We sell kits to agricultural research groups, who want to carry instruments along crop rows and try their own control code outdoors. We need a radio-controlled, open-frame four-wheel field rover.

1. Volume is 100 a year. We are a small kit maker. We have no moulds or dies, and one fitter builds each rover with hand tools.
2. It carries 15 kg on top. Users may put all of it over the middle. Allow three times the static load for steps.
3. On level ground it is at most 600 mm long and 520 mm wide, with at least 25 mm under its lowest point.
4. Without payload it weighs at most 12.5 kg, so that one person can lift it.
5. All four wheels stay on the ground and drive when one stands 140 mm higher than the others.
6. Fully loaded, it turns round inside an 800 mm circle, on ground with a friction of 0.7.
7. Fully loaded, it keeps 0.5 m/s on the level and climbs a 1 in 3 bank for up to a minute.
8. It runs on 12 V for three hours, empty, on the level at 0.5 m/s. Users already own lead-acid chargers.
9. It measures each wheel's travel to 5 mm, and students can reprogram it.
10. Users can bolt instruments along the frame without drilling it.
11. One switch, worked without tools, cuts power to all drives. A control lead that comes off must stop its motor.
12. Wheels, motors, boards and battery can be changed with hand tools.
13. It works in dry weather only.

---

**What the ground and the payload ask**

I start from 10 kg for the empty rover. The parts add up to about 11 kg, so I check the drives at 26 kg all-up. That is 26 × 9.81 / 4 = 64 N a wheel, and about 190 N at a step. With the battery to one side, I allow 75 N on the worst wheel, so 225 N at a step.

The other main case is the whole payload over the middle. With axles 426 mm apart it bends the chassis by 150 × 0.426 / 4 = 16 N·m. The rover's own weight adds about 4 N·m.

**Four wheels down without springs**

A rigid frame lifts a wheel on the first hump. Sprung arms would need 35 mm of travel up and 35 mm down at every wheel, and four sets of pivots and springs. I split the chassis into two boxes, each with two wheels, and let them roll against each other about a lengthwise axis.

A shaft in two spaced bearings could carry that roll, but it would fill the middle of a box and block the way for leads. A bought pressed-steel ball turntable, 136 mm across and 8 mm high, does it in a 10 mm gap and leaves a 56 mm opening through the panels.

Raised M5 screws end the roll at 22.2° one way and 22.7° the other. With a track of 414 mm, the smaller angle lifts a wheel 414 × sin 22.2° = 156 mm.

**Turning in 800 mm**

A steered axle at 35° lock would need a radius of about 426 / sin 35° = 740 mm. Skid steering turns on the spot and needs no steering parts, but it costs torque. The tyres' outer corners sweep a 702 mm circle.

In a spot turn about 0.72 of the friction acts along the wheel, so each needs 0.7 × 64 × 0.72 × 0.056 = 1.8 N·m. A wheel with 75 N on it cannot ask more than 0.7 × 75 × 0.056 = 2.9 N·m before it slips.

The 12 V gearmotor, 37 mm across with a 90:1 reduction, gives 3.13 N·m at 5 A and about 1 N·m steadily. Its 120 rpm makes 0.70 m/s unloaded. Half the reduction would leave about 1.6 N·m, too little to turn. A 150 mm wheel could ask 3.9 N·m before it slips, so I stay with a 112 × 46 mm model-car wheel, bought with its tyre glued on.

**A frame that users can bolt to**

A bent sheet box would need new holes for every instrument. I use 20 × 20 mm slotted profile in 6063-T6, sawn square and anodised: 300 mm cross rails, and 200 mm posts and side rails. Three bought die-cast brackets hold each corner. Each box is 340 × 240 × 200 mm.

Floors and end panels are 4 mm clear acrylic, cut on the laser. The holes come with the outline, and the sheet insulates the boards.

**The joint panels carry the bending**

The turntable hangs on acrylic between the two frames. At the rear ring its screws lie in two rows 54 mm apart, so 20 N·m pulls each upper or lower screw by 20 / 0.054 / 2 = 185 N. Washers 16 mm wide spread that.

I estimate 10 MPa in 6 mm sheet with the payload over the joint, so 30 MPa at a step. In 4 mm sheet it would be 2.25 times as much, close to acrylic's strength of about 70 MPa. Hence 6 mm here. Stress peaks at the screw holes and creep under a standing payload are not in the estimate and must be worked out before release.

The panel screws' heads and washers stand 6 mm high on both sides of the 10 mm gap, so facing heads would collide. The rear panel's screws therefore sit on circles about 11 mm larger in radius than the front's.

Under load the gap opens at the bottom, by an estimated 4.6 mm at a step, and closes at the top by up to 1.8 mm. The lower stop screws stand on 4 mm sleeves and overlap by 8 mm. The upper ones stand on 2 mm sleeves, overlap by 4 mm and keep 3 mm from the facing panel.

**From gearbox to rim**

Each motor hangs under a side rail on a drilled piece of 30 × 30 × 3 mm aluminium angle. The shaft sits above the gearbox's centre, which leaves 31 mm under the gearbox. Its top stands 0.4 mm above the floor's underside, so the floor is notched there. The notch also passes the leads.

A turned brass coupler takes the 6 mm D shaft and ends in a 12 mm hexagon. An aluminium adapter takes that hexagon and offers the wheel its 17 mm hexagon and M12 × 1 thread. Both are lathe and mill work from bar, right for 400 a year.

The wheel overhangs the gearbox's bush by 20.5 mm. At a step the shaft sees 225 × 20.5 / 21.2 = 218 MPa in bending, and the peak torque adds 3,130 / 42.4 = 74 MPa in torsion. A plain shaft of medium-carbon steel bears both, but the carrier and stop button add 5%, and the retaining ring beside the bush needs a groove. The motor's maker has to confirm the shaft's steel and groove, and fatigue there has to be worked out. The bush's wear is less certain.

**Power, boards and the leads across the joint**

A 7 Ah lead-acid block stands in the rear box, under a strap and between end stops. A 15 A fuse sits in its plus lead. A 10 A breaker in the front box is the main switch.

The breaker sits inside the frame, out of a quick hand's reach. So a latching stop button hangs outside on the rear box's side, on a 6 mm acrylic plate under the top rail, and breaks the same lead. Four stalled motors draw 4 × 5 = 20 A, so it is bought for 30 A DC. A push of 150 N, 29 mm below the rail, bends the 80 mm wide plate to 150 × 29 / 480 = 9 MPa.

A 2 A driver would give only about 1.1 N·m. My board carries two bridges of 0.04 ohm that limit at 5 A, with a finned heat sink. One board in each box keeps the motor leads off the roll joint. A bridge sleeps unless its line is driven high, so a pulled plug stops its motor.

An Arduino Mega reads Hall encoders on the motor shafts. They give 64 × 90 = 5760 counts a turn, or 0.06 mm of travel.

Some leads cross through the turntable. The rest, with the battery leads, arch over the top rails. A clip on each box confines the battery leads' bending to the loop between them.

**Order of building**

1. Slide the nuts into the profiles, because the posts close the rails' ends.
2. Build the end frames and join them with side rails.
3. Fit floors and joint panels with their stop screws, then motors, boards and the stop button on its plate.
4. Screw the turntable between the boxes, from inside them.
5. Fit the wheels, then battery, leads and end panels.

A wheel comes off with one nut. The adapter and the coupler follow, and then four screws free the motor. The battery lifts out through the open top.

**Check against the brief**

1. Volume and tooling: met. Nothing needs a mould or die of our own. Hand tools are enough for the fitter if the driver boards are ordered with their chips soldered.
2. Payload: missed over the middle until the kit has a raised carrier on one box that reaches over the joint, clear of the leads and the other box's rolling rails; its height and the tipping on a bank have to be worked out. The rails bear the load. 150 N at mid-length gives 150 × 300 / 4 / 680 = 17 MPa, and 50 MPa at a step. Corner and motor brackets, joint panels, turntable and the gearboxes' shafts and bushes at three times the load: to be tested.
3. Size: met, 538 mm long and 460 mm wide over the tyres, 31 mm clear.
4. Mass: about 11.3 kg with the stop button, which leaves 1.2 kg for the carrier, a larger battery and the relays and circuits still missing; to be weighed with all of them.
5. Uneven ground: met, 156 mm, as long as the payload is fixed to one box only.
6. Turning: circle met at 702 mm. The torque is above the steady rating. With 1.5 kg of carrier and stop button the worst wheel can ask 0.7 × (75 + 1.5 × 9.81 / 4) × 0.056 = 3.08 N·m, only 0.05 N·m under the peak, so turns are slow, short-time duty. To be tested.
7. Speed and bank: the motors have the margin. At 0.5 m/s each still gives 3.13 × (1 − 0.5 / 0.70) = 0.9 N·m, and the level asks about 0.3 N·m. With the carrier and stop button the bank asks 27.5 × 9.81 × 0.316 × 0.056 / 4 = 1.2 N·m a wheel plus rolling drag, also short-time duty. Both to be tested.
8. Running time: about 5.1 Ah usable / 1.6 A = 3.2 hours, an estimate to be tested. If 15 kg adds 0.8 A, the carrier and stop button add 0.08 A, which leaves 3.0 hours and no margin. The shorting relays' coils and the battery's ageing take it below that, so a larger battery is needed and has to be checked for room and mass.
9. Travel: resolution met. Gear play on reversing is to be tested. Reprogramming: met, the Mega's USB socket has 55 mm free before it.
10. Instruments: met. The posts' ends are open. The rails' ends are closed, so the kit comes with 20 M5 nuts that turn in through the slot.
11. Switch: met. The breaker alone is no emergency button, so the stop button cuts the same lead. It sits on the rear box's side and not behind it, because whoever presses it on a bank must not stand below; without power nothing brakes the motors, and the bank turns each wheel back with 1.2 N·m. Relays that short the motors when power goes must be added, and the roll-back tested. Lost lead: missed in two cases. A pulled plug, or a lost sleep or enable lead, stops the motor, but a single direction lead that slips out of its terminal strip does not. The driver board must put a bridge to sleep when its direction line floats. A lost receiver lead has to be caught by the firmware, to be tested. Students rewrite that, so a missing-pulse circuit at the controller must also hold the enable lines low, which shorts the motors and brakes them; asleep, they would run free on a bank.
12. Service: met. A spare converter board is supplied with its four leads soldered on. They end in screw terminals, each in a ferrule shared with another wire, which has to be crimped anew.
13. Dry use: met. Motors and boards are unsealed.

Weak spots that stay open:
- The payload must be fixed to one box, close to the joint. Fixed across both boxes it would lock the roll, and further out it would put more than 75 N on that box's wheels. The buyer has yet to say whether users can keep to this.
- Acrylic is brittle. If the joint panels fail their sums or test, they must be aluminium, and thinner, because 6 mm of it would add 1.2 kg.
- Set screws carry the wheel torque and need a holding test.
- A loaded turn draws about 12 A, which the breaker bears for minutes only.
- Nothing cuts off a flat battery. A low-voltage cut-off must be added.
- Leads stand about 25 mm above the top rails near the joint, so a load there must leave them room.
- The bridge chip's pin numbers and current setting must be checked against its data sheet before boards are ordered.

Still missing from the model below, and needed before release: both lost-lead circuits, the shorting relays, the low-voltage cut-off and the carrier. The 20 loose nuts and the spare converter board are not modelled either; they are packed with the kit.

design.py (build123d, millimetres) builds the pieces and their assembly, and ends with product, the parts list, where each made piece names the folder of its shop programs. Its other words: bodies: what moves as one, the first standing still; joins: how the copies of a body hold; joints: a tree, each at 0 in the pose drawn; stops: copies that meet at the end of a range; couples: gears, screws, belts and cables; rolls: how it runs on the floor; cables: drawn only; order: each copy with the way it comes from, and how far; show: about six seconds of the product at work; along: threaded on before the wire is fixed; carries: the load of its use; yearly: how many are made in a year; spec: the ratings, loads, sizes and flows of such a product; drives: what moves each axis; tools: tool points with their payload. Part 1 of 3:

FILE: design.py
"""Articulated four-wheel field rover: two open boxes of slotted profile that roll against each other on a ball turntable."""

import math
from collections import defaultdict

from build123d import *


# V-slot profile 20 x 20, slot 6
PROFILE = 20
LONG_L, SHORT_L = 300, 200
PROFILE_R = 1.5
SLOT_W, SLOT_MOUTH = 6.2, 9.2  # between the lips, and across their V edges
SLOT_LIP, SLOT_DEPTH, SLOT_INSIDE = 1.8, 6.1, 11
SLOT_FLOOR = 5.7
CORE_HOLE = 4.2

# Boxes
BOX_W, BOX_L, BOX_H = LONG_L + 2 * PROFILE, SHORT_L + 2 * PROFILE, SHORT_L
PANEL_T = 4
JOINT_T = 6  # the joint panels carry the chassis' bending: 10 MPa with the whole payload over the joint
PANEL_R = 1.5
PANEL_PITCH = 100  # between the two screws of each edge
STAGGER = (140, 160)  # the rear joint panel's, across and upright: their heads run on other circles than the front one's
NOTCH_W, NOTCH_L = 75, 64  # the floor's corners clear the motors and pass their leads
FLOOR_SCREW_Y = 35  # first screw of a side, from the joint end's rail
CLEAR = {3: 3.4, 4: 4.5, 5: 5.5}  # ISO 273 clearance holes

# Corner brackets: leg, width, wall, gusset, screw from the corner
CORNER_LEG, CORNER_W, CORNER_WALL, CORNER_GUSSET, CORNER_SCREW = 28, 20, 3.5, 2, 17
CORNER_TIP, CORNER_LAND = 3.5, 0.9
CORNER_DIP, CORNER_DIP_L = 1.8, 23  # the gussets' edges lie below the tips
CORNER_DRAFT, CORNER_DRAFT_IN, CORNER_FILLET = 1.5, 2.5, 0.8
CORNER_SLOT_L = 7.5  # long holes; a washer bears on 44 mm2 round each
TAB_W, TAB_H, TAB_FROM, TAB_L = 5.8, 1.7, 23, 2  # tabs that key into the slots
SMALL_LEG, SMALL_W, SMALL_WALL, SMALL_SCREW = 20, 17, 3, 12

# Roll joint
TURNTABLE_D, TURNTABLE_H, TURNTABLE_T = 136, 8, 1
REAR_RING_BORE, FRONT_RING_BORE = 62, 74
OPENING_D = 56  # in the joint panels, clear of the wide washers
FRONT_PCD, REAR_PCD = 90, 76
RACE_D, BALL_D, BALLS = 120, 4.8, 24
LAND_R, COLLAR_D = 51, 6.5
SPACER_T, SPACER_SEAM = 1, 0.5
GAP = TURNTABLE_H + 2 * SPACER_T  # between the joint panels, which lean toward each other under load
STOP_X, STOP_SLEEVE = 22.4, 2  # a raised screw in each top and bottom rail meets the other box's
LONG_STOP_SLEEVE = 4  # the lower pair stands further out of its panels, which part there under load
TWIST = 4.5

# Gearmotor, 37 mm, 90:1
GEARBOX_D, GEARBOX_L = 36.8, 24
CAN_D, CAN_L, CAP_L = 34.5, 31, 15
SHAFT_D, SHAFT_L, SHAFT_FLAT, FLAT_L, SHAFT_OFF = 6, 22, 5.4, 12, 7
BOSS_D, BOSS_H, FACE_PCD, FACE_THREAD = 12, 6.5, 31, 3.5
FACE_DISH_D, FACE_DISH, CASE_SCREW_D = 24, 0.8, 3  # the crescent in the gearbox's face, and its three sunk screws
ROTOR_D, ROTOR_SHAFT, ENCODER_Z = 23, 3, 57
LEAD_PITCH = 3  # the plug's contacts take 0.5 mm2 and 5 A
RATIO, WHEEL_RPM, PEAK_NM = 90, 120, 3.13
RATED_NM = 1.0  # about a third of the peak

# Motor bracket, from angle 30 x 30 x 3
ANGLE, ANGLE_T, ANGLE_L = 30, 3, 45
MOUNT_PITCH, MOUNT_ROWS = 26, (20, 5)  # screw holes: along the rail, and inward from the gearbox's face
MOTOR_DROP = 22  # gearbox centre under the frame
FACE_SCREWS = 4  # the upper four of the gearbox's six threads
BOSS_HOLE = 12.5
AXLE_IN = 38  # from the frame's outer end

# Hub: 12 hexagon coupler, adapter to the 17 hexagon and M12 x 1 of 1:8 model wheels
COUPLER_D, COUPLER_L, COUPLER_BORE_L = 16, 17, 9.5
COUPLER_AF, COUPLER_HEX, COUPLER_CORNERS = 12, 6, 13.2  # its corners are turned off to clear the milled socket's
SET_SCREW_Z, SET_SCREW_L = 4.5, 5
ADAPTER_AF, ADAPTER_HEX, ADAPTER_L = 17, 8, 18
SOCKET_AF, SOCKET_L, SOCKET_R = 12.1, 5, 1.5
HEX_ROUND, HEX_CHAMFER = 20, 1.5  # the cone that takes the hexagon bar's corners
STEM_D, STEM_PITCH, STEM_THREAD, STEM_CHAMFER = 12, 1, 8, 0.7
WHEEL_NUT_H = 6  # the thin nut of such wheels, six full turns
LEAD_IN = 0.5

# Wheel of a 1:8 model buggy, sold with its tyre glued on
WHEEL_D, WHEEL_W, WHEEL_GAP = 112, 46, 14
RIM_D, RIM_SEAT_D, RIM_INSET, RIM_WALL, RIM_FLANGE = 83, 77, 1.5, 2, 1.8
BEAD_W = 2.8
HUB_Z, HUB_WEB, HUB_SOCKET, HUB_D, RECESS_D, RECESS_FLARE = 29, 3, 6, 25, 27, 1.5
RIBS, RIB_T, RIB_H = 6, 1.2, 6
RIM_DRAFT, RIM_FILLET = 1, 0.8
DIMPLES, DIMPLE_D, DIMPLE_PCD, DIMPLE_DEPTH = 12, 1.6, 22, 0.8  # round the wheel nut
TYRE_WALL, TYRE_CROWN, SHOULDER_R = 2.6, 1, 5
LUGS, LUG_GAP, LUG_DEPTH, LUG_REACH = 48, 2.6, 1.3, 5.5
FOAM_D, FOAM_BORE, FOAM_W = 107, 75, 28  # stretched over the rim, and lightly squeezed by the tread

# Electrics
BATTERY_L, BATTERY_W, BATTERY_H, LID_H = 151, 65, 94, 14  # 12 V 7 Ah block
BATTERY_AT = (48, 78)
POST_PITCH, POST_PLAY = 40, 0.5  # two standoffs at each end keep it from sliding
WELL_L, WELL_W, WELL_DEPTH = 12, 11, 1.5  # in the lid, round each terminal
TAB_X, TAB_Y, TAB_Z, POST_T, POST_DEPTH = -66, 22, 97, 3, 8  # terminal posts, potted in the lid
BLADE_W, BLADE_T, BLADE_L = 4.8, 0.8, 7  # flat quick-connect tab 4.8 x 0.8, IEC 61210
STRAP_W, STRAP_T, STRAP_X, STRAP_SLOT = 20, 1.5, 40, 4
HOLDER_L, HOLDER_W, HOLDER_H, HOLDER_AT = 30, 10, 16, (34, 58, 205)  # in-line fuse holder
FUSE_W, FUSE_T, FUSE_H, FUSE_BLADE = 10.9, 3.8, 8.8, 7.5  # mini blade fuse, ISO 8820-3
CLIP_D, CLIP_W, CLIP_T, CLIP_SCREW, CLIP_END = 5, 12, 1.2, 11, 16  # P-clips, narrower than the battery's two leads, which they squeeze
FRONT_CLIP_Y, REAR_CLIP_X = -135, 40
BUTTON_Y, BUTTON_DROP, BUTTON_PLATE, BUTTON_PITCH = -160, 39, 80, 56  # stop button: place along the rail and under its slot, plate, screws
BUTTON_D, BUTTON_H, BUTTON_STEM_D, BUTTON_STEM_L = 40, 14, 16, 16
BUTTON_BASE, BUTTON_THREAD = (70, 46, 36), 8
BUTTON_POLES, BUTTON_LEAD_Z, BUTTON_ENTRY = 20, -20, 8
DIN_W, DIN_H, DIN_T, DIN_HAT, DIN_L = 35, 7.5, 1, 27, 195  # EN 60715 top-hat rail
DIN_SLOT_PITCH, DIN_SCREWS = 25, 150
TERMINAL_T, TERMINAL_H, TERMINAL_Y, TERMINAL_ENTRY, TERMINAL_CLAMP = 6.2, 42, -177, 22, 9
BREAKER_T, BREAKER_L, BREAKER_BODY, BREAKER_NOSE, BREAKER_H, BREAKER_Y = 18, 81, 50, 45, 68, -85
LATCH_W, LATCH_T, LATCH_OUT = 8, 2.5, 4  # the slide that frees it from the rail
BREAKER_ENTRY, TOGGLE_Z, TOGGLE_R, TOGGLE_W, TOGGLE_THROW = 24, 63, 7, 10, 60
STRIP_PITCH, STRIP_W, STRIP_H, STRIP_AXIS, STRIP_TUBE, STRIP_MOUTH, STRIP_SCREW_Y = 8, 16.5, 13, 3.4, 2.8, 4.4, 4.2
PIN = 2.54  # pitch of headers
PIN_D, PLUG_H, SOCKET_H = 0.7, 12, 8.5
BOARD_T, BOARD_HOLE, BOARD_R, STANDOFF_H, STANDOFF_AF = 1.6, 3.2, 1.5, 10, 5.5
CONTROLLER_L, CONTROLLER_W, CONTROLLER_AT = 40 * PIN, 21 * PIN, (-84, -92)  # Arduino Mega 2560, with room for a plug before its USB socket
CONTROLLER_HOLES = [(5.5 * PIN, PIN), (26 * PIN, 14 * PIN), (38 * PIN, PIN)]
CONTROLLER_FREE_HOLES = [(6 * PIN, 20 * PIN), (26 * PIN, 3 * PIN), (35.5 * PIN, 20 * PIN)]  # too near its sockets for a screw head
JACK_AT, JACK_DEPTH, JACK_PIN = (-2, 7.6, BOARD_T + 6.5), 9, 2.1  # the mouth of its supply jack 5.5 x 2.1
BARREL_D, GRIP_D, GRIP_L = 5.5, 9, 22  # the plug in it
DRIVER_W, DRIVER_HOLE_PITCH = 43, 35
FRONT_DRIVER_AT, REAR_DRIVER_AT = (15, -110), (-75, 110)
DRIVER_HOLES = [(sx * DRIVER_HOLE_PITCH / 2, sy * DRIVER_HOLE_PITCH / 2) for sx in (-1, 1) for sy in (-1, 1)]
BLOCK_PITCH, BLOCK_HOLE, BLOCK_ENTRY = 5, 1.3, 3.6
OUTPUT_BLOCK, SUPPLY_BLOCK, HEADER_AT = (17, 3), (-5.2, -17), (0, -9)  # on the driver board
CHIP_L, CHIP_W, CHIP_H, CHIP_SPAN, CHIP_PITCH, CHIP_X = 9.7, 4.4, 1.1, 6.4, 0.65, 7.3  # two bridges in HTSSOP-28, each before its terminal
DRIVER_INPUTS = ["SLEEP_A", "EN_A", "PH_A", "SLEEP_B", "PH_B", "EN_B"]  # pins of its header
HEADER_PITCH, HEADER_PIN, HEADER_HOLE = 2, 0.5, 0.75  # keyed header and plug, JST PH
HEADER_L, HEADER_W, HEADER_H, HEADER_OFF, HEADER_WALL, HEADER_FLOOR, HEADER_KEY = 13.9, 4.5, 6, -0.55, 0.5, 1.2, 9
HEADER_PLUG_H = 6.8
SINK_W, SINK_D, SINK_H, SINK_BASE, FIN_T, FINS, SINK_Y = 23, 12, 25, 4.5, 1.2, 6, 9.6
SINK_SCREWS, SINK_SCREW_HOLE, SINK_THREAD = (-8, 8), 2.2, 5.5  # two M2 up through the board into its base
CONVERTER_L, CONVERTER_W, CONVERTER_AT = 48, 24, (-108, -66)
CONVERTER_HOLES = [(-14, 8), (14, -8)]
CONVERTER_PAD, CONVERTER_PAD_HOLE = (21.5, 9), 1.15
BREADBOARD_L, BREADBOARD_W, BREADBOARD_H, BREADBOARD_AT = 82, 55, 9, (-115, -139)
RECEIVER_L, RECEIVER_W, RECEIVER_H, RECEIVER_DECK, RECEIVER_AT = 38, 22, 13, 5, (104, -135)
SIGNAL_D, MOTOR_D, FEED_D, BATTERY_D = 1.4, 1.7, 2, 3  # wires of 0.25, 0.5, 0.75 and 1.5 mm2

# Standard screws and washers: head diameter, head height, key or recess; bore, outside, thickness
CAP_HEAD = {3: (5.5, 3, 2.5), 4: (7, 4, 3), 5: (8.5, 5, 4)}
PAN_HEAD = {2: (4, 1.6, 2.1), 3: (5.6, 2.4, 3), 4: (8, 3.1, 4.4)}
WASHER = {4: (4.3, 9, 0.8), 5: (5.3, 10, 1)}
WIDE_WASHER = (4.3, 16, 1.2)  # spreads each turntable screw's pull on the acrylic

# What follows from the sizes. A box is laid out as the front one, from the joint plane y = 0 toward -y.
AXLE_Z = WHEEL_D / 2
FLOOR_Z = AXLE_Z - SHAFT_OFF + MOTOR_DROP
ROLL_Z = FLOOR_Z + BOX_H / 2
BOX_Y = -(GAP / 2 + JOINT_T + BOX_L / 2)
AXLE_Y = BOX_Y - BOX_L / 2 + AXLE_IN
RAIL_X, RAIL_Y, RAIL_Z = ((size - PROFILE) / 2 for size in (BOX_W, BOX_L, BOX_H))
FACE_X = RAIL_X + MOUNT_ROWS[0]
WHEEL_X = BOX_W / 2 + WHEEL_GAP
BOARD_Z = FLOOR_Z + STANDOFF_H
PANEL_HOLES, STAGGERED_HOLES = ([(a * x, b * z) for x, z in ((across / 2, RAIL_Z), (RAIL_X, upright / 2)) for a in (-1, 1) for b in (-1, 1)] for across, upright in ((PANEL_PITCH, PANEL_PITCH), STAGGER))
STOP_HOLES = [(-STOP_X, side * RAIL_Z) for side in (-1, 1)]
STOPS_APART = [(CAP_HEAD[5][0] + WASHER[5][1]) / 2, CAP_HEAD[5][0]]  # as they meet: head against sleeve below, head against head above
ROLL_RANGES = [round(2 * math.degrees(math.atan(STOP_X / RAIL_Z) - math.asin(apart / 2 / math.hypot(STOP_X, RAIL_Z))), 1) for apart in STOPS_APART]  # from level: one wheel 155 up or more
FLOOR_HOLES = [(a * PANEL_PITCH / 2, b * RAIL_Y) for a in (-1, 1) for b in (-1, 1)] + [(a * RAIL_X, RAIL_Y - FLOOR_SCREW_Y - k * PANEL_PITCH) for a in (-1, 1) for k in (0, 1)]
FACE_HOLES = [(FACE_PCD / 2 * math.cos(math.radians(a)), FACE_PCD / 2 * math.sin(math.radians(a)) - SHAFT_OFF) for a in range(0, 360, 60)]
SINK_HOLES = [(x, SINK_Y + SINK_BASE / 2) for x in SINK_SCREWS]
BATTERY_POSTS = [Vector(BATTERY_AT) + Vector(a * ((BATTERY_L + STANDOFF_AF) / 2 + POST_PLAY), b * POST_PITCH / 2) for a in (-1, 1) for b in (-1, 1)]

CONTROLLER = Pos(*CONTROLLER_AT, BOARD_Z) * Rot(0, 0, -90)
CONVERTER = Pos(*CONVERTER_AT, BOARD_Z)
DRIVERS = {"front": Pos(*FRONT_DRIVER_AT, BOARD_Z) * Rot(0, 0, 180), "rear": Pos(*REAR_DRIVER_AT, BOARD_Z)}
BLOCKS = {"A": Pos(-OUTPUT_BLOCK[0], OUTPUT_BLOCK[1]) * Rot(0, 0, -90), "B": Pos(*OUTPUT_BLOCK) * Rot(0, 0, 90), "supply": Pos(*SUPPLY_BLOCK)}
BOARD_SEATS = {
    "front": [(board * Pos(*hole)).position for board, holes in ((CONTROLLER, CONTROLLER_HOLES), (DRIVERS["front"], DRIVER_HOLES), (CONVERTER, CONVERTER_HOLES)) for hole in holes],
    "rear": [(DRIVERS["rear"] * Pos(*hole)).position for hole in DRIVER_HOLES],
}

UP = (Align.CENTER, Align.CENTER, Align.MIN)
DOWN = (Align.CENTER, Align.CENTER, Align.MAX)
CUT = Mode.SUBTRACT


def tan(degrees):
    return math.tan(math.radians(degrees))


def row(pitch, count):
    """Evenly spaced places about zero."""
    return [(k - (count - 1) / 2) * pitch for k in range(count)]


def mirrored(half):
    """A closed outline from its half at +x."""
    return half + [(-x, y) for x, y in reversed(half) if x]


# ---------------------------------------------------------------- frame


def profile_section():
    face = PROFILE / 2
    bevel = (SLOT_MOUTH - SLOT_W) / 2
    floor = face - SLOT_DEPTH
    slot = [(SLOT_MOUTH / 2, face), (SLOT_W / 2, face - bevel), (SLOT_W / 2, face - SLOT_LIP), (SLOT_INSIDE / 2, face - SLOT_LIP),
            (SLOT_INSIDE / 2, floor + (SLOT_INSIDE - SLOT_FLOOR) / 2), (SLOT_FLOOR / 2, floor)]
    with BuildSketch() as section:
        RectangleRounded(PROFILE, PROFILE, PROFILE_R)
        with PolarLocations(0, 4):
            Polygon(*reversed(mirrored(slot)), align=None, mode=CUT)
        Circle(CORE_HOLE / 2, mode=CUT)
    return section.sketch


def make_long_profile():
    with BuildPart() as profile:
        extrude(profile_section(), amount=LONG_L / 2, both=True)
    return profile.part


def make_short_profile():
    with BuildPart() as profile:
        extrude(profile_section(), amount=SHORT_L / 2, both=True)
    return profile.part


def on_leg(along, above):
    """A point of a corner bracket's section. The bracket opens toward +z, its legs lie at 45 degrees."""
    return (along - above) / math.sqrt(2), (along + above) / math.sqrt(2)


def leg_seats(along):
    """The places of a bracket's two screws, on the outside of its legs."""
    x, z = on_leg(along, 0)
    return Location((x, 0, z), (0, -45, 0)), Location((-x, 0, z), (0, 45, 0))


CORNER_PARTING, CORNER_TOP = on_leg(CORNER_LEG - CORNER_LAND, 0)[1], on_leg(CORNER_LEG, CORNER_TIP)[1]


def make_corner_bracket():
    mouth = CORNER_W / 2 - CORNER_GUSSET
    root = on_leg(CORNER_WALL, CORNER_WALL)[1]
    with BuildPart() as pocket:
        with BuildSketch(Plane.XZ) as vee:
            Polygon(*mirrored([(0, root), (CORNER_TOP + 1 - root, CORNER_TOP + 1)]), align=None)
            fillet(vee.vertices().sort_by(Axis.Y)[0], 1.5)
        extrude(amount=CORNER_W / 2, both=True)
        with BuildSketch(Plane.YZ):
            Polygon(*mirrored([(mouth - CORNER_TOP * tan(CORNER_DRAFT_IN), 0), (mouth, CORNER_TOP + 1)]), align=None)
        extrude(amount=CORNER_LEG, both=True, mode=Mode.INTERSECT)
        fillet([edge for edge in pocket.edges() if abs(edge.center().Y) > mouth / 2 and edge.center().Z < CORNER_TOP], CORNER_FILLET)
    with BuildPart() as bracket:
        with BuildSketch(Plane.XZ) as side:
            Polygon(*mirrored([(0, 0), on_leg(CORNER_LEG - CORNER_LAND, 0), on_leg(CORNER_LEG, CORNER_LAND), on_leg(CORNER_LEG, CORNER_TIP),
                               (CORNER_DIP_L / 2 + CORNER_DIP, CORNER_TOP), (CORNER_DIP_L / 2, CORNER_TOP - CORNER_DIP)]), align=None)
            chamfer(side.vertices().sort_by(Axis.Y)[0], 1)
        extrude(amount=CORNER_W / 2, both=True)
        with BuildSketch(Plane.YZ):  # drafted from a parting line through the legs' tips
            Polygon(*mirrored([(CORNER_W / 2 - abs(z - CORNER_PARTING) * tan(CORNER_DRAFT), z) for z in (0, CORNER_PARTING, CORNER_TOP)]), align=None)
        extrude(amount=CORNER_LEG, both=True, mode=Mode.INTERSECT)
        with BuildSketch(Plane.XZ):
            Polygon(on_leg(TAB_FROM, 0), on_leg(TAB_FROM, -TAB_H), on_leg(TAB_FROM + TAB_L, -TAB_H), on_leg(TAB_FROM + TAB_L + TAB_H + 0.2, 0), align=None)
            mirror(about=Plane.YZ)
        extrude(amount=TAB_W / 2, both=True)
        add(pocket.part, mode=CUT)
        with BuildSketch(*map(Plane, leg_seats(CORNER_SCREW))):
            SlotOverall(CORNER_SLOT_L, CLEAR[5])
        extrude(amount=CORNER_WALL, mode=CUT)
    return bracket.part


def make_small_bracket():
    with BuildPart() as bracket:
        with BuildSketch(Plane.XZ):
            Polygon(*mirrored([(0, 0), on_leg(SMALL_LEG, 0), on_leg(SMALL_LEG, SMALL_WALL)]), align=None)
        extrude(amount=SMALL_W / 2, both=True)
        with BuildSketch(Plane.XZ):
            Polygon(*mirrored([on_leg(SMALL_WALL, SMALL_WALL), on_leg(SMALL_LEG, SMALL_WALL)]), align=None)
        extrude(amount=SMALL_W / 2 - CORNER_GUSSET, both=True, mode=CUT)
        with Locations(*leg_seats(SMALL_SCREW)):
            Cylinder(CLEAR[4] / 2, SMALL_WALL, align=UP, mode=CUT)
    return bracket.part


# ---------------------------------------------------------------- acrylic


def upright_panel(holes, thickness, pcd=None):
    with BuildPart() as panel:
        with BuildSketch():
            RectangleRounded(BOX_W, BOX_H, PANEL_R)
            with Locations(*holes):
                Circle(CLEAR[5] / 2, mode=CUT)
            if pcd:
                Circle(OPENING_D / 2, mode=CUT)
                with PolarLocations(pcd / 2, 4, 45):
                    Circle(CLEAR[4] / 2, mode=CUT)
        extrude(amount=thickness)
    return panel.part


def make_end_panel():
    return upright_panel(PANEL_HOLES, PANEL_T)


def make_front_joint_panel():
    return upright_panel(PANEL_HOLES + STOP_HOLES, JOINT_T, FRONT_PCD)


def make_rear_joint_panel():
    return upright_panel(STAGGERED_HOLES + STOP_HOLES, JOINT_T, REAR_PCD)


def floor(seats, slots=()):
    """About the box's middle, with the joint end toward +y."""
    x, y = BOX_W / 2, BOX_L / 2
    with BuildPart() as panel:
        with BuildSketch() as plan:
            Polygon(*mirrored([(x - NOTCH_W, -y), (x - NOTCH_W, NOTCH_L - y), (x, NOTCH_L - y), (x, y)]), align=None)
            fillet(plan.vertices(), 2 * PANEL_R)
            with Locations(*FLOOR_HOLES):
                Circle(CLEAR[5] / 2, mode=CUT)
            with Locations(*seats):
                Circle(CLEAR[3] / 2, mode=CUT)
            for slot in slots:
                with Locations(slot):
                    SlotCenterToCenter(STRAP_W, STRAP_SLOT, mode=CUT)
        extrude(amount=PANEL_T)
    return panel.part


def make_front_floor():
    return floor([(seat.X, seat.Y - BOX_Y) for seat in BOARD_SEATS["front"]])


def make_rear_floor():
    slots = [(-STRAP_X, side * (BATTERY_W + STRAP_SLOT) / 2 - BATTERY_AT[1] - BOX_Y) for side in (-1, 1)]
    return floor([(-seat.X, -seat.Y - BOX_Y) for seat in BOARD_SEATS["rear"] + BATTERY_POSTS], slots)


def make_button_plate():
    """The stop button's axis is the z axis; the upper two screws go into the rail."""
    with BuildPart() as plate:
        with BuildSketch():
            with Locations((0, BUTTON_DROP + PROFILE / 2 - BUTTON_PLATE / 2)):
                RectangleRounded(BUTTON_PLATE, BUTTON_PLATE, 2 * PANEL_R)
            Circle(BUTTON_D / 2 + 1, mode=CUT)  # the button's head passes
            with Locations(*[(x, y) for x in row(BUTTON_PITCH, 2) for y in (0, BUTTON_DROP)]):
                Circle(CLEAR[5] / 2, mode=CUT)
        extrude(amount=JOINT_T)
    return plate.part


def make_spacer():
    """Half a ring; its open slots take the screws of either turntable ring."""
    with BuildPart() as spacer:
        with BuildSketch():
            Circle(TURNTABLE_D / 2)
            Circle(OPENING_D / 2, mode=CUT)
            with PolarLocations((OPENING_D + FRONT_PCD) / 4, 4, 45):
                SlotCenterToCenter((FRONT_PCD - OPENING_D) / 2, CLEAR[4], mode=CUT)
            split(bisect_by=Plane.YZ.offset(SPACER_SEAM / 2))
        extrude(amount=SPACER_T)
    return spacer.part


# ---------------------------------------------------------------- turntable (bought)

RACE_GAP = 0.6  # each pressed ring from the balls' middle plane


def turntable_ring(side, bore, edge, pcd, rolled):
    land, web, t, race = TURNTABLE_H / 2, RACE_GAP, TURNTABLE_T, BALL_D / 2 + 0.05
    sheet = [(bore / 2, land - t), (LAND_R - t / 2, land - t), (LAND_R + 2, web), (edge, web), (edge, web + t), (LAND_R + 2.5, web + t), (LAND_R, land), (bore / 2, land)]
    rim = [(edge, web + t), (edge, -web - 2.2 * t), (edge - 4 * t, -web - 2.2 * t), (edge - 4 * t, -web - 1.2 * t), (edge - t, -web - 1.2 * t), (edge - t, web + t)]
    with BuildPart() as ring:
        with BuildSketch(Plane.XZ):
            with Locations((RACE_D / 2, 0)):
                Circle(race + t)
                Rectangle(4 * race, 2 * web, mode=CUT)
                Rectangle(4 * race, 2 * race, align=(Align.CENTER, Align.MAX if side > 0 else Align.MIN), mode=CUT)
            for outline in [sheet, rim[::-1]] if rolled else [sheet]:
                Polygon(*[(r, side * z) for r, z in outline][::side], align=None)
            with Locations((RACE_D / 2, 0)):
                Circle(race, mode=CUT)
        revolve(axis=Axis.Z)
        with PolarLocations(pcd / 2, 4, 45):  # drawn collars, tapped M4
            Cylinder(COLLAR_D / 2, land, align=UP if side > 0 else DOWN)
            Cylinder(2, TURNTABLE_H, mode=CUT)
    return ring.part


def make_turntable_outer_ring():
    return turntable_ring(-1, FRONT_RING_BORE, TURNTABLE_D / 2, FRONT_PCD, rolled=True)


def make_turntable_inner_ring():
    return turntable_ring(1, REAR_RING_BORE, TURNTABLE_D / 2 - TURNTABLE_T - 0.1, REAR_PCD, rolled=False)


def make_turntable_balls():
    with BuildPart() as balls:
        with BuildSketch():  # cage
            Circle(RACE_D / 2 + BALL_D * 0.75)
            Circle(RACE_D / 2 - BALL_D * 0.75, mode=CUT)
        extrude(amount=RACE_GAP / 2, both=True)
        with PolarLocations(RACE_D / 2, BALLS):
            Sphere(BALL_D / 2)
    return balls.part


# ---------------------------------------------------------------- gearmotor (bought)
# The gearbox's face lies on z = 0, the output shaft on the z axis, and the motor's axis SHAFT_OFF toward -y.

MOTOR_AXIS = Pos(0, -SHAFT_OFF)
GEAR_PLATE, GEAR_D, GEAR_T = 4.5, 17, 4  # front plate and output wheel
CAN_END = -GEARBOX_L - CAN_L
LEAD_Z, LEAD_Y = -ENCODER_Z - BOARD_T - 2.5, 16 - SHAFT_OFF


def make_gearbox():
    with BuildPart() as gearbox:
        with Locations(MOTOR_AXIS):
            Cylinder(GEARBOX_D / 2, GEARBOX_L, align=DOWN)
        chamfer(gearbox.edges().filter_by(GeomType.CIRCLE), 0.4)
        Cylinder(BOSS_D / 2, BOSS_H, align=UP)
        chamfer(gearbox.edges().group_by(Axis.Z)[-1], 1)
        with Locations(MOTOR_AXIS * Pos(0, 0, -GEAR_PLATE)):
            Cylinder(GEARBOX_D / 2 - 1.5, GEARBOX_L - GEAR_PLATE - 2, align=DOWN, mode=CUT)
            Cylinder(4, GEARBOX_L, align=DOWN, mode=CUT)
            with PolarLocations(10, 3, 180, 270):  # compound gears on their pins, without teeth
                Cylinder(1.5, GEARBOX_L - GEAR_PLATE - 2, align=DOWN)
                with Locations((0, 0, -GEAR_T - 2.5), (0, 0, -GEAR_T - 8)):
                    Cylinder(6.5, 2.5, align=DOWN)
        Cylinder(SHAFT_D / 2 + 0.03, BOSS_H, align=UP, mode=CUT)  # sintered bush
        Cylinder(SHAFT_D / 2 + 0.03, GEAR_PLATE, align=DOWN, mode=CUT)
        with Locations(*FACE_HOLES):
            Cylinder(1.5, FACE_THREAD, align=DOWN, mode=CUT)
        with BuildSketch():
            with Locations(MOTOR_AXIS):
                Circle(FACE_DISH_D / 2)
            Circle(BOSS_D / 2 + 2, mode=CUT)
        extrude(amount=-FACE_DISH, mode=CUT)
        with Locations(MOTOR_AXIS), PolarLocations(FACE_PCD / 2, 3, 30):  # heads of the case screws
            Cylinder(CASE_SCREW_D / 2, 0.3, align=DOWN, mode=CUT)
            Box(2, 0.5, 1.2, align=DOWN, mode=CUT)
            Box(0.5, 2, 1.2, align=DOWN, mode=CUT)
    return gearbox.part


def make_output_shaft():
    with BuildPart() as shaft:
        with Locations((0, 0, -GEAR_PLATE - 0.1)):
            Cylinder(SHAFT_D / 2 - 0.01, SHAFT_L + GEAR_PLATE + 0.1, align=UP)
            Cylinder(GEAR_D / 2, GEAR_T, align=DOWN)
        chamfer(shaft.edges().group_by(Axis.Z)[-1], LEAD_IN)
        with Locations((0, 0, BOSS_H + 0.1)):  # retaining ring
            Cylinder(SHAFT_D / 2 + 1.5, 0.7, align=UP)
        with Locations((0, SHAFT_FLAT - SHAFT_D / 2, SHAFT_L)):
            Box(SHAFT_D, SHAFT_D, FLAT_L, align=(Align.CENTER, Align.MIN, Align.MAX), mode=CUT)
    return shaft.part


def make_motor_can():
    with BuildPart() as can:
        with Locations(MOTOR_AXIS * Pos(0, 0, -GEARBOX_L)):
            Cylinder(CAN_D / 2, CAN_L, align=DOWN)
            with Locations((0, 0, -2)):  # room for the windings and brushes, and the bore of the two magnets
                Cylinder(ROTOR_D / 2 + 0.5, CAN_L - 4, align=DOWN, mode=CUT)
                Box(6, CAN_D - 3, CAN_L - 4, align=DOWN, mode=CUT)
            with Locations((0, 0, -CAN_L)):  # rear bearing
                Cylinder(5, ENCODER_Z + CAN_END, align=DOWN)
            Cylinder(ROTOR_SHAFT / 2 + 0.03, ENCODER_Z, align=DOWN, mode=CUT)
    return can.part


def make_armature():
    """About its own axis: pinion, wound stack, commutator and the encoder's magnet."""
    stations = [(3.4, -GEAR_PLATE - GEAR_T - 0.3, 12), (3, -GEARBOX_L - 2.1, CAN_L - 4.2), (ROTOR_D / 2, -GEARBOX_L - 5, 17), (4, -GEARBOX_L - 23, 5), (7, LEAD_Z + 0.5, 3)]
    with BuildPart() as armature:
        with Locations((0, 0, -GEARBOX_L / 2)):
            Cylinder(ROTOR_SHAFT / 2, -LEAD_Z + 3 - GEARBOX_L / 2, align=DOWN)
        for radius, z, length in stations:
            with Locations((0, 0, z)):
                Cylinder(radius, length, align=DOWN)
    return armature.part


def make_encoder_board():
    with BuildPart() as board:
        with Locations(MOTOR_AXIS * Pos(0, 0, -ENCODER_Z)):
            Cylinder(CAN_D / 2 - 2.5, BOARD_T, align=DOWN)
            Cylinder(ROTOR_SHAFT, BOARD_T, align=DOWN, mode=CUT)
            with Locations((0, 0, -BOARD_T)), PolarLocations(9, 2, 225, 180):  # Hall sensors
                Box(1.6, 4, 4.5, align=DOWN)
        with Locations((0, LEAD_Y, LEAD_Z)):  # keyed six-way plug
            Box(7 * LEAD_PITCH, 7, 5, align=(Align.CENTER, Align.MAX, Align.CENTER))
    return board.part


def make_encoder_cap():
    with BuildPart() as cap:
        with Locations(MOTOR_AXIS * Pos(0, 0, CAN_END)):
            Cylinder(CAN_D / 2, CAP_L, align=DOWN)
            fillet(cap.edges().group_by(Axis.Z)[0], 1)
            Cylinder(CAN_D / 2 - 1.2, CAP_L - 1.2, align=DOWN, mode=CUT)
        with Locations((0, LEAD_Y, LEAD_Z)):
            Box(7 * LEAD_PITCH + 0.6, 8, 5.6, mode=CUT)
    return cap.part


# ---------------------------------------------------------------- motor bracket, hub and wheel


BOSS_Y = MOTOR_DROP - SHAFT_OFF
UPRIGHT_HOLES = [(x, BOSS_Y - y) for x, y in FACE_HOLES[:FACE_SCREWS]]
FOOT_HOLES = [(x, ANGLE_T + inward) for inward in MOUNT_ROWS for x in row(MOUNT_PITCH, 2)]


def make_motor_bracket():
    """The angle's heel is the x axis; the leg along y takes the gearbox, the leg along z lies under the frame."""
    with BuildPart() as bracket:
        with BuildSketch(Plane.YZ):
            Rectangle(ANGLE, ANGLE_T, align=Align.MIN)
            Rectangle(ANGLE_T, ANGLE, align=Align.MIN)
        extrude(amount=ANGLE_L / 2, both=True)
        with BuildSketch():
            with Locations((0, BOSS_Y)):
                Circle(BOSS_HOLE / 2)
            with Locations(*UPRIGHT_HOLES):
                Circle(CLEAR[3] / 2)
        extrude(amount=ANGLE_T, mode=CUT)
        with BuildSketch(Plane.XZ):
            with Locations(*FOOT_HOLES):
                Circle(CLEAR[4] / 2)
        extrude(amount=-ANGLE_T, mode=CUT)
    return bracket.part


def make_coupler():
    with BuildPart() as coupler:
        Cylinder(COUPLER_D / 2, COUPLER_L - COUPLER_HEX, align=UP)
        Cylinder(COUPLER_CORNERS / 2, COUPLER_L, align=UP)
        ends = coupler.edges().filter_by(GeomType.CIRCLE).sort_by(Axis.Z)
        chamfer([ends[0], ends[-1]], LEAD_IN)
        with BuildSketch(Plane.XY.offset(COUPLER_L)):
            Circle(COUPLER_D)
            RegularPolygon(COUPLER_AF / 2, 6, major_radius=False, mode=CUT)
        extrude(amount=-COUPLER_HEX, mode=CUT)
        with BuildSketch(Plane.XZ):  # bore for the 6 D shaft, with its lead-in and drill point, then M4
            r = SHAFT_D / 2
            Polygon((0, 0), (r + LEAD_IN, 0), (r, LEAD_IN), (r, COUPLER_BORE_L), (2, COUPLER_BORE_L + (r - 2) / tan(59)), (2, COUPLER_L), (0, COUPLER_L), align=None)
        revolve(axis=Axis.Z, mode=CUT)
        with Locations(Location((0, 0, SET_SCREW_Z), (-90, 0, 0)), Location((0, 0, SET_SCREW_Z), (0, 90, 0))):  # M4 set screws, on the flat and square to it
            Cylinder(2, COUPLER_D, align=UP, mode=CUT)
    return coupler.part


def make_wheel_adapter():
    with BuildPart() as adapter:
        Cylinder(HEX_ROUND / 2, ADAPTER_HEX, align=UP)
        chamfer(adapter.edges().group_by(Axis.Z)[-1], HEX_CHAMFER)
        with BuildSketch():
            RegularPolygon(ADAPTER_AF / 2, 6, major_radius=False)
        extrude(amount=ADAPTER_HEX, mode=Mode.INTERSECT)
        Cylinder(STEM_D / 2, ADAPTER_L, align=UP)
        chamfer(adapter.edges().group_by(Axis.Z)[-1], STEM_CHAMFER)
        with BuildSketch() as socket:
            RegularPolygon(SOCKET_AF / 2, 6, major_radius=False)
            fillet(socket.vertices(), SOCKET_R)
        extrude(amount=SOCKET_L, mode=CUT)
        Cylinder(CLEAR[4] / 2, ADAPTER_L, align=UP, mode=CUT)
    return adapter.part


def make_wheel_nut():
    with BuildPart() as nut:
        Cylinder(HEX_ROUND / 2, WHEEL_NUT_H, align=UP)
        chamfer(nut.edges().group_by(Axis.Z)[-1], HEX_CHAMFER)
        with BuildSketch():
            RegularPolygon(ADAPTER_AF / 2, 6, major_radius=False)
        extrude(amount=WHEEL_NUT_H, mode=Mode.INTERSECT)
        Cylinder(STEM_D / 2, WHEEL_NUT_H, align=UP, mode=CUT)
    return nut.part


RIM_IN, RIM_OUT = RIM_INSET, WHEEL_W - RIM_INSET  # along the axle, from the tyre's inner side
BEAD_Z = RIM_IN + RIM_FLANGE


def rim_barrel():
    """The rim's outside from its inner to its outer edge: a flange, a bead seat and a retaining rib at each side."""
    flange, seat, rib = RIM_D / 2, RIM_SEAT_D / 2, RIM_SEAT_D / 2 + 2
    half = [(flange, RIM_IN), (flange, BEAD_Z - 0.4), (seat, BEAD_Z), (seat, BEAD_Z + BEAD_W), (rib, BEAD_Z + BEAD_W + 0.3), (rib, BEAD_Z + BEAD_W + 1.3), (seat, BEAD_Z + BEAD_W + 1.6)]
    return half + [(r, WHEEL_W - z) for r, z in reversed(half)]


def rim_recess():
    """The well for the wheel nut in the dish, and the bore for the adapter's stem."""
    floor = HUB_Z + HUB_WEB
    return [(RECESS_D / 2 + RECESS_FLARE, RIM_OUT), (RECESS_D / 2, floor), (STEM_D / 2 + 0.2, floor), (STEM_D / 2 + 0.1, HUB_Z)]


def make_rim():
    slope, inside, dish = tan(RIM_DRAFT), RIM_SEAT_D / 2 - RIM_WALL - 0.3, RIM_OUT - RIM_WALL
    recess, mouth = RECESS_D / 2, RECESS_D / 2 + RECESS_FLARE
    hub = [(STEM_D / 2 + 0.1, HUB_Z - HUB_SOCKET), (HUB_D / 2 - 0.2, HUB_Z - HUB_SOCKET), (HUB_D / 2, HUB_Z + 1.2), (recess + RIM_WALL - 0.2, HUB_Z + 1.2)]
    hollow = [(mouth + RIM_WALL - 0.2, dish), (inside, dish), (inside + (dish - RIM_IN) * slope, RIM_IN)]
    with BuildPart() as rim:
        with BuildSketch(Plane.XZ) as section:
            Polygon(*rim_barrel(), *rim_recess(), *hub, *hollow, align=None)
            fillet([section.vertices().sort_by_distance(corner)[0] for corner in (rim_recess()[1], hub[2], *hollow[:2])], RIM_FILLET)
        revolve(axis=Axis.Z)
        with BuildSketch(Plane.XY.offset(dish)):
            with PolarLocations((recess + inside + 2.5) / 2, RIBS, 30):
                Rectangle(inside - recess - 1.2, RIB_T)
        extrude(amount=-RIB_H, taper=RIM_DRAFT)
        with BuildSketch(Plane.XY.offset(HUB_Z)):  # socket for the 17 hexagon
            RegularPolygon(ADAPTER_AF / 2 + 0.1, 6, major_radius=False)
        extrude(amount=-HUB_SOCKET, taper=-RIM_DRAFT, mode=CUT)
        with Locations((0, 0, HUB_Z + HUB_WEB)), PolarLocations(DIMPLE_PCD / 2, DIMPLES):
            Cylinder(DIMPLE_D / 2, DIMPLE_DEPTH, align=DOWN, mode=CUT)
    return rim.part


def tyre_envelope(wall):
    """Half section of the tyre's outside, or of the room inside it."""
    r, seat, flange = WHEEL_D / 2 - wall, RIM_SEAT_D / 2, RIM_D / 2
    side = [(seat, BEAD_Z + BEAD_W), (flange + 1.5, BEAD_Z + BEAD_W - 0.6), (flange + 5, wall)] if wall else [(seat, BEAD_Z), (flange, BEAD_Z - 0.4), (flange + 3.5, 0)]
    side.append((r - TYRE_CROWN, wall))
    with BuildSketch(Plane.XZ) as section:
        with BuildLine():
            Polyline(*side)
            ThreePointArc(side[-1], (r, WHEEL_W / 2), (side[-1][0], WHEEL_W - wall))
            Polyline(*[(x, WHEEL_W - z) for x, z in reversed(side)], side[0])
        make_face()
        fillet(section.vertices().group_by(Axis.X)[-1], SHOULDER_R - wall)
    return section.sketch


def make_tyre():
    r = WHEEL_D / 2 - TYRE_CROWN - LUG_DEPTH
    with BuildPart() as notch:
        with BuildSketch(Plane.XZ):
            Polygon((r - 4, 0), (r + 4, 0), (r + 4, LUG_REACH + 1), (r + 0.2, LUG_REACH - 1), (r - 2.6, LUG_DEPTH), align=None)
        extrude(amount=LUG_GAP / 2, both=True)
    with BuildPart() as tyre:
        revolve(tyre_envelope(0), axis=Axis.Z)
        with Locations(Location(), Location((0, 0, WHEEL_W), (180, 0, 180 / LUGS))), PolarLocations(0, LUGS):
            add(notch.part, mode=CUT)
        revolve(tyre_envelope(TYRE_WALL), axis=Axis.Z, mode=CUT)
    return tyre.part


def make_foam_insert():
    with BuildPart() as foam:
        with BuildSketch():
            Circle(FOAM_D / 2)
            Circle(FOAM_BORE / 2, mode=CUT)
        extrude(amount=FOAM_W / 2, both=True)
    return foam.part


# ---------------------------------------------------------------- boards


def block_pins(name):
    return [(BLOCKS[name] * Pos(x, 0)).position for x in row(BLOCK_PITCH, 3 if name == "supply" else 2)]


HEADER_PINS = [(x, 0) for x in row(HEADER_PITCH, len(DRIVER_INPUTS))]


def make_driver_board():
    with BuildPart() as board:
        with BuildSketch():
            RectangleRounded(DRIVER_W, DRIVER_W, BOARD_R)
            with Locations(*DRIVER_HOLES):
                Circle(BOARD_HOLE / 2, mode=CUT)
            with Locations(*[pin for name in BLOCKS for pin in block_pins(name)]):
                Circle(BLOCK_HOLE / 2, mode=CUT)
            with Locations(*SINK_HOLES):
                Circle(SINK_SCREW_HOLE / 2, mode=CUT)
            with Locations(HEADER_AT), Locations(*HEADER_PINS):
                Circle(HEADER_HOLE / 2, mode=CUT)
        extrude(amount=BOARD_T)
    return board.part


def make_converter_board():
    with BuildPart() as board:
        with BuildSketch():
            RectangleRounded(CONVERTER_L, CONVERTER_W, BOARD_R)
            with Locations(*CONVERTER_HOLES):
                Circle(BOARD_HOLE / 2, mode=CUT)
            with GridLocations(2 * CONVERTER_PAD[0], 2 * CONVERTER_PAD[1], 2, 2):
                Circle(CONVERTER_PAD_HOLE / 2, mode=CUT)
        extrude(amount=BOARD_T)
    return board.part


def sink_section():
    with BuildSketch() as section:
        Rectangle(SINK_W, SINK_BASE, align=(Align.CENTER, Align.MIN))
        with GridLocations((SINK_W - FIN_T) / (FINS - 1), 0, FINS, 1):
            Rectangle(FIN_T, SINK_D, align=(Align.CENTER, Align.MIN))
    return section.sketch


def make_heat_sink():
    with BuildPart() as sink:
        extrude(sink_section(), amount=SINK_H)
        with Locations(*[(x, SINK_BASE / 2) for x in SINK_SCREWS]):  # M2, and the rest of its core hole
            Cylinder(1, SINK_THREAD, align=UP, mode=CUT)
            Cylinder(0.8, SINK_THREAD + 1.5, align=UP, mode=CUT)
    return sink.part


def make_bridge_chip():
    with BuildPart() as chip:
        Box(CHIP_L, CHIP_W, CHIP_H, align=UP)
        with GridLocations(CHIP_PITCH, 0, 14, 1):
            Box(0.25, CHIP_SPAN, 0.3, align=UP)
    return chip.part


def screw_block(poles):
    """Board terminal, 5 mm pitch; the wires enter from -y."""
    with BuildPart() as block:
        with BuildSketch(Plane.YZ):
            Polygon((-4, 0), (3.6, 0), (3.6, 6.4), (3.2, 10), (-2.6, 10), (-4, 6.4), align=None)
        extrude(amount=poles * BLOCK_PITCH / 2, both=True)
        with GridLocations(BLOCK_PITCH, 0, poles, 1):
            Cylinder(0.5, 3.8, align=DOWN)
            with Locations((0, 0, BLOCK_ENTRY)):
                Box(3.8, 4, 4, align=(Align.CENTER, Align.MAX, Align.CENTER), mode=CUT)
            with Locations((0, 0, 10)):
                Cylinder(1.9, 1.8, align=DOWN, mode=CUT)
                Box(3.4, 0.6, 2.6, align=DOWN, mode=CUT)
    return block.part


def make_motor_terminal():
    return screw_block(2)


def make_supply_terminal():
    return screw_block(3)


def make_pin_header():
    """Shrouded, with a window in one wall for the plug's key."""
    with BuildPart() as header:
        with Locations((0, HEADER_OFF)):
            Box(HEADER_L, HEADER_W, HEADER_H, align=UP)
            with Locations((0, 0, HEADER_FLOOR)):
                Box(HEADER_L - 2 * HEADER_WALL, HEADER_W - 2 * HEADER_WALL, HEADER_H, align=UP, mode=CUT)
                Box(HEADER_KEY, HEADER_W, HEADER_H, align=(Align.CENTER, Align.MIN, Align.MIN), mode=CUT)
        with Locations((0, 0, -3)), Locations(*HEADER_PINS):
            Cylinder(HEADER_PIN / 2, 2.5 + HEADER_H, align=UP)
    return header.part


def make_driver_plug():
    with BuildPart() as plug:
        with Locations((0, HEADER_OFF)):
            Box(HEADER_L - 2 * HEADER_WALL - 0.2, HEADER_W - 2 * HEADER_WALL - 0.2, HEADER_PLUG_H, align=UP)
            chamfer(plug.edges().group_by(Axis.Z)[0], 0.3)
            with Locations((0, 0, 1)):  # key
                Box(HEADER_KEY - 0.2, HEADER_W / 2, HEADER_PLUG_H - 1, align=(Align.CENTER, Align.MIN, Align.MIN))
            with Locations((0, 0, HEADER_PLUG_H)):  # flange to pull it by
                Box(HEADER_L, HEADER_W, 1, align=DOWN)
        with Locations(*HEADER_PINS):
            Cylinder(HEADER_PIN / 2, HEADER_H - HEADER_FLOOR, align=UP, mode=CUT)
    return plug.part


def make_supply_plug():
    """Barrel plug; its shoulder lies on z = 0 and the barrel points to -z."""
    with BuildPart() as plug:
        Cylinder(GRIP_D / 2, GRIP_L, align=UP)
        chamfer(plug.edges().group_by(Axis.Z)[-1], 1.5)
        Cylinder(BARREL_D / 2, JACK_DEPTH - LEAD_IN, align=DOWN)
        chamfer(plug.edges().group_by(Axis.Z)[0], LEAD_IN)
        Cylinder(JACK_PIN / 2, JACK_DEPTH, align=DOWN, mode=CUT)
    return plug.part


def make_socket_plug():
    with BuildPart() as plug:
        Box(2 * PIN - 0.1, PIN - 0.1, PLUG_H, align=UP)
        with GridLocations(PIN, 0, 2, 1):
            Cylinder(PIN_D / 2, 6.5, align=UP, mode=CUT)
    return plug.part


def make_pin_plug():
    with BuildPart() as plug:
        Box(2 * PIN - 0.1, PIN - 0.1, PLUG_H, align=UP)
        with GridLocations(PIN, 0, 2, 1):
            Cylinder(PIN_D / 2, 6, align=DOWN)
    return plug.part


# Socket strips of the controller, in pitches from its corner: first pin, columns, rows
CONTROLLER_STRIPS = [((7.4, 20), 10, 1), ((18, 20), 8, 1), ((27, 20), 8, 1), ((11, 1), 8, 1), ((20, 1), 8, 1), ((29, 1), 8, 1), ((37, 3), 2, 18)]


def make_controller():
    with BuildPart() as board:
        Box(CONTROLLER_L, CONTROLLER_W, BOARD_T, align=Align.MIN)
        with Locations(*CONTROLLER_HOLES, *CONTROLLER_FREE_HOLES):
            Cylinder(BOARD_HOLE / 2, BOARD_T, align=UP, mode=CUT)
        for (x, y), columns, rows in CONTROLLER_STRIPS:
            with Locations(((x + (columns - 1) / 2) * PIN, (y + (rows - 1) / 2) * PIN, BOARD_T)):
                Box(columns * PIN, rows * PIN, SOCKET_H, align=UP)
                with Locations((0, 0, SOCKET_H)), GridLocations(PIN, PIN, columns, rows):
                    Cylinder(PIN_D / 2, 6.5, align=DOWN, mode=CUT)
        with Locations((52, 27, BOARD_T)):  # microcontroller
            Box(14, 14, 1.2, align=UP)
        with Locations((*JACK_AT[:2], BOARD_T)):  # supply jack
            Box(13, 9, 11, align=(Align.MIN, Align.CENTER, Align.MIN))
        with Locations(Location(JACK_AT, (0, 90, 0))):
            Cylinder(3.2, JACK_DEPTH, align=UP, mode=CUT)
            with Locations((0, 0, 1)):
                Cylinder(JACK_PIN / 2, JACK_DEPTH, align=UP)
    return board.part


def make_controller_fittings():
    """USB B socket, crystal and capacitors."""
    with BuildPart() as fittings:
        with Locations((2, 38, BOARD_T)):
            Box(16, 12, 11, align=UP)
            with Locations((-4, 0, 5.5)):
                Box(8, 8.5, 7.8, mode=CUT)
        with Locations((18, 9, BOARD_T), (25, 9, BOARD_T)):
            Cylinder(3.15, 5.8, align=UP)
        with Locations((19, 26, BOARD_T)):
            Box(11, 4.5, 3.5, align=UP)
    return fittings.part


BUS_ROWS = (9.5 * PIN, 8.5 * PIN)  # 5 V and ground along the breadboard's edge


def make_breadboard():
    with BuildPart() as board:
        Box(BREADBOARD_L, BREADBOARD_W, BREADBOARD_H, align=UP)
        with Locations((0, 0, BREADBOARD_H)):
            Box(BREADBOARD_L - 4, PIN, 2, align=DOWN, mode=CUT)
            with GridLocations(0, 7 * PIN, 1, 2), GridLocations(0, PIN, 1, 5):  # the rows of holes as grooves
                Box(30 * PIN, 1, 0.6, align=DOWN, mode=CUT)
            with GridLocations(0, sum(BUS_ROWS), 1, 2), GridLocations(0, PIN, 1, 2):
                Box(25 * PIN, 1, 0.6, align=DOWN, mode=CUT)
    return board.part


RECEIVER_PINS = Pos(RECEIVER_L / 2 - 6, 0, RECEIVER_DECK)


def make_receiver():
    with BuildPart() as receiver:
        Box(RECEIVER_L, RECEIVER_W, RECEIVER_H, align=UP)
        fillet(receiver.edges().filter_by(Axis.Z), 2)
        with Locations(RECEIVER_PINS):
            Box(4 * PIN, 5 * PIN, RECEIVER_H, align=UP, mode=CUT)
            with GridLocations(PIN, PIN, 3, 4):
                Cylinder(PIN_D / 2, 6, align=UP)
    return receiver.part


def make_standoff():
    with BuildPart() as standoff:
        with BuildSketch():
            RegularPolygon(STANDOFF_AF / 2, 6, major_radius=False, rotation=30)
            Circle(1.5, mode=CUT)
        extrude(amount=STANDOFF_H)
    return standoff.part


# ---------------------------------------------------------------- supply (bought)


def make_battery_case():
    with BuildPart() as case:
        Box(BATTERY_L, BATTERY_W, BATTERY_H - LID_H, align=UP)
        fillet(case.edges().filter_by(Axis.Z), 2)
    return case.part


def make_battery_lid():
    tab = make_battery_tabs()
    with BuildPart() as lid:
        with Locations((0, 0, BATTERY_H)):
            Box(BATTERY_L, BATTERY_W, LID_H, align=DOWN)
            fillet(lid.edges().filter_by(Axis.Z), 2)
            chamfer(lid.edges().group_by(Axis.Z)[-1], 0.8)
            Box(BATTERY_L - 20, 26, 0.4, align=DOWN, mode=CUT)  # cover of the vents
        with Locations((TAB_X, -TAB_Y), (TAB_X, TAB_Y)):
            with Locations((0, 0, BATTERY_H)):
                Box(WELL_L, WELL_W, WELL_DEPTH, align=DOWN, mode=CUT)
            with Locations((0, 0, TAB_Z)):
                add(tab, mode=CUT)
    return lid.part

def make_battery_tabs():
    """One pole: the post, and the blade that points along x."""
    with BuildPart() as tab:
        with Locations((0, 0, BLADE_T / 2)):
            Box(POST_T, BLADE_W, TAB_Z - BATTERY_H + POST_DEPTH + BLADE_T / 2, align=(Align.MAX, Align.CENTER, Align.MAX))
            Box(BLADE_L, BLADE_W, BLADE_T, align=(Align.MIN, Align.CENTER, Align.MAX))
    return tab.part


RECEPTACLE_L = 18


def make_receptacle():
    with BuildPart() as receptacle:
        Box(RECEPTACLE_L, 7, 4, align=(Align.MIN, Align.CENTER, Align.CENTER))
        fillet(receptacle.edges().filter_by(Axis.X), 1.2)
        Box(BLADE_L + 0.5, BLADE_W + 0.1, BLADE_T - 0.04, align=(Align.MIN, Align.CENTER, Align.CENTER), mode=CUT)  # it grips the blade
    return receptacle.part


def make_fuse():
    """Its body stands on z = 0 and its blades point to -z."""
    with BuildPart() as fuse:
        Box(FUSE_W, FUSE_T - 0.8, FUSE_H, align=UP)
        with Locations((0, 0, FUSE_H)):
            Box(FUSE_W, FUSE_T, 1.5, align=DOWN)
        with GridLocations(FUSE_W - 2.8, 0, 2, 1):
            Box(2.8, BLADE_T, FUSE_BLADE, align=DOWN)
    return fuse.part


def make_fuse_holder():
    """The lead runs along x; the fuse sits on z = 0, in a pocket that leaves its head free."""
    with BuildPart() as holder:
        with Locations((0, 0, FUSE_H / 2)):
            Box(HOLDER_L - 12, HOLDER_W, HOLDER_H, align=DOWN)
        fillet(holder.edges().filter_by(Axis.Z), 2)
        with Locations((0, 0, -FUSE_BLADE)):
            Cylinder(BATTERY_D, HOLDER_L, rotation=(0, 90, 0))
        Box(FUSE_W + 0.4, FUSE_T + 0.4, FUSE_H, align=UP, mode=CUT)
        with GridLocations(FUSE_W - 2.8, 0, 2, 1):  # contacts, which grip the blades
            Box(3, BLADE_T - 0.04, FUSE_BLADE + 0.5, align=DOWN, mode=CUT)
    return holder.part


def make_lead_clip():
    """Drawn shut: it lies on z = 0, its screw on the z axis, and the leads run along y."""
    centre = (-CLIP_SCREW, CLIP_D / 2 + CLIP_T)
    with BuildPart() as clip:
        with BuildSketch(Plane.XZ):
            with Locations((-CLIP_SCREW, 0)):
                Rectangle(CLIP_END, 2 * CLIP_T, align=Align.MIN)
            with Locations(centre):
                Circle(CLIP_D / 2 + CLIP_T)
                Circle(CLIP_D / 2, mode=CUT)
        extrude(amount=CLIP_W / 2, both=True)
        fillet(clip.edges().filter_by(Axis.Z).group_by(Axis.X)[-1], CLIP_W / 3)
        Cylinder(CLEAR[4] / 2, 2 * CLIP_T, align=UP, mode=CUT)
    return clip.part


def make_battery_strap():
    with BuildPart() as strap:
        with BuildSketch(Plane.YZ):
            with Locations((0, (BATTERY_H - PANEL_T) / 2)):
                RectangleRounded(BATTERY_W + 2 * STRAP_T, BATTERY_H + PANEL_T + 2 * STRAP_T, STRAP_T)
                Rectangle(BATTERY_W, BATTERY_H + PANEL_T, mode=CUT)
        extrude(amount=STRAP_W / 2, both=True)
    return strap.part


def make_button_base():
    """Its front lies on z = 0, behind the plate; the leads enter from -x."""
    length, width, depth = BUTTON_BASE
    with BuildPart() as base:
        Box(length, width, depth, align=DOWN)
        fillet(base.edges().filter_by(Axis.Z), 2)
        Cylinder(BUTTON_STEM_D / 2, BUTTON_STEM_L, align=UP)
        with Locations(*[(x, 0, 0) for x in row(BUTTON_PITCH, 2)]):
            Cylinder(2.5, BUTTON_THREAD, align=DOWN, mode=CUT)
        with Locations((-length / 2, 0, BUTTON_LEAD_Z)), GridLocations(0, BUTTON_POLES, 1, 2):
            Cylinder(BATTERY_D / 2 + 0.2, 2 * BUTTON_ENTRY, rotation=(0, 90, 0), mode=CUT)
        with Locations((BUTTON_ENTRY / 2 - length / 2, 0, -depth)), GridLocations(0, BUTTON_POLES, 1, 2):  # clamp screws
            Cylinder(2, 10, align=UP, mode=CUT)
    return base.part


def make_button_head():
    with BuildPart() as head:
        with Locations((0, 0, BUTTON_STEM_L)):
            Cylinder(BUTTON_D / 2, BUTTON_H, align=UP)
        fillet(head.edges().group_by(Axis.Z)[-1], 3)
    return head.part


def make_top_hat_rail():
    """It runs along x and stands on z = 0; the terminals and the breaker that clip on it are drawn from the same zero."""
    hat, brim = DIN_HAT / 2, DIN_W / 2
    with BuildPart() as rail:
        with BuildSketch(Plane.YZ):
            Polygon(*mirrored([(hat, 0), (hat, DIN_H - DIN_T), (brim, DIN_H - DIN_T), (brim, DIN_H), (hat - DIN_T, DIN_H), (hat - DIN_T, DIN_T)]), align=None)
        extrude(amount=DIN_L / 2, both=True)
        with BuildSketch():
            with GridLocations(DIN_SLOT_PITCH, 0, 7, 1):
                SlotOverall(15, 5.2)
        extrude(amount=DIN_T, mode=CUT)
    return rail.part


# Half of the spring foot that hooks under the rail's brim
RAIL_FOOT = [(DIN_W / 2, DIN_H), (DIN_W / 2, DIN_H - DIN_T), (DIN_W / 2 - 0.8, DIN_H - DIN_T), (DIN_W / 2 - 0.8, DIN_H - 2), (DIN_W / 2 + 0.5, 4)]
BRIDGE_Z, CLAMP_Z = 34, 24.5


def clamp_section():
    """Two screw clamps and the bar between them."""
    with BuildSketch(Plane.YZ) as section:
        with Locations((0, CLAMP_Z)):
            Rectangle(2 * TERMINAL_CLAMP, 2)
            with GridLocations(2 * TERMINAL_CLAMP - 5, 0, 2, 1):
                Rectangle(5, 12)
    return section.sketch


def make_rail_terminal():
    with BuildPart() as terminal:
        with BuildSketch(Plane.YZ):
            Polygon(*mirrored(RAIL_FOOT + [(21, 4), (21, 10), (16, 14), (15, 28), (12, 31), (12, 38), (14, 39), (14, TERMINAL_H), (3, TERMINAL_H), (3, BRIDGE_Z)]), align=None)
        extrude(amount=TERMINAL_T / 2, both=True)
        extrude(clamp_section(), amount=2.2, mode=CUT)
        extrude(clamp_section(), amount=-TERMINAL_T / 2, mode=CUT)
        with Locations((0, 0, TERMINAL_ENTRY)), GridLocations(0, 2 * TERMINAL_CLAMP + 10, 1, 2):
            Box(4.4, 10, 7, mode=CUT)
        with Locations((0, 0, TERMINAL_H)), GridLocations(0, 2 * TERMINAL_CLAMP - 5, 1, 2):
            Cylinder(2, TERMINAL_H - CLAMP_Z, align=DOWN, mode=CUT)
        with Locations((0, 0, CLAMP_Z)):
            Cylinder(1.25, TERMINAL_H, align=UP, mode=CUT)
        with BuildSketch(Plane.YZ.offset(-TERMINAL_T / 2)):  # pockets between the ribs of its foot
            with Locations((0, DIN_H + 5)), GridLocations(9, 0, 3, 1):
                Rectangle(7.5, 4)
        extrude(amount=TERMINAL_T / 2, mode=CUT)
    return terminal.part


def make_terminal_clamp():
    with BuildPart() as clamp:
        extrude(clamp_section(), amount=2.2, both=True)
        with Locations((0, 0, CLAMP_Z)), GridLocations(0, 2 * TERMINAL_CLAMP - 5, 1, 2):
            Cylinder(1.8, 11, align=UP)
            with Locations((0, 0, 11)):
                Box(4, 0.6, 2, mode=CUT)
    return clamp.part
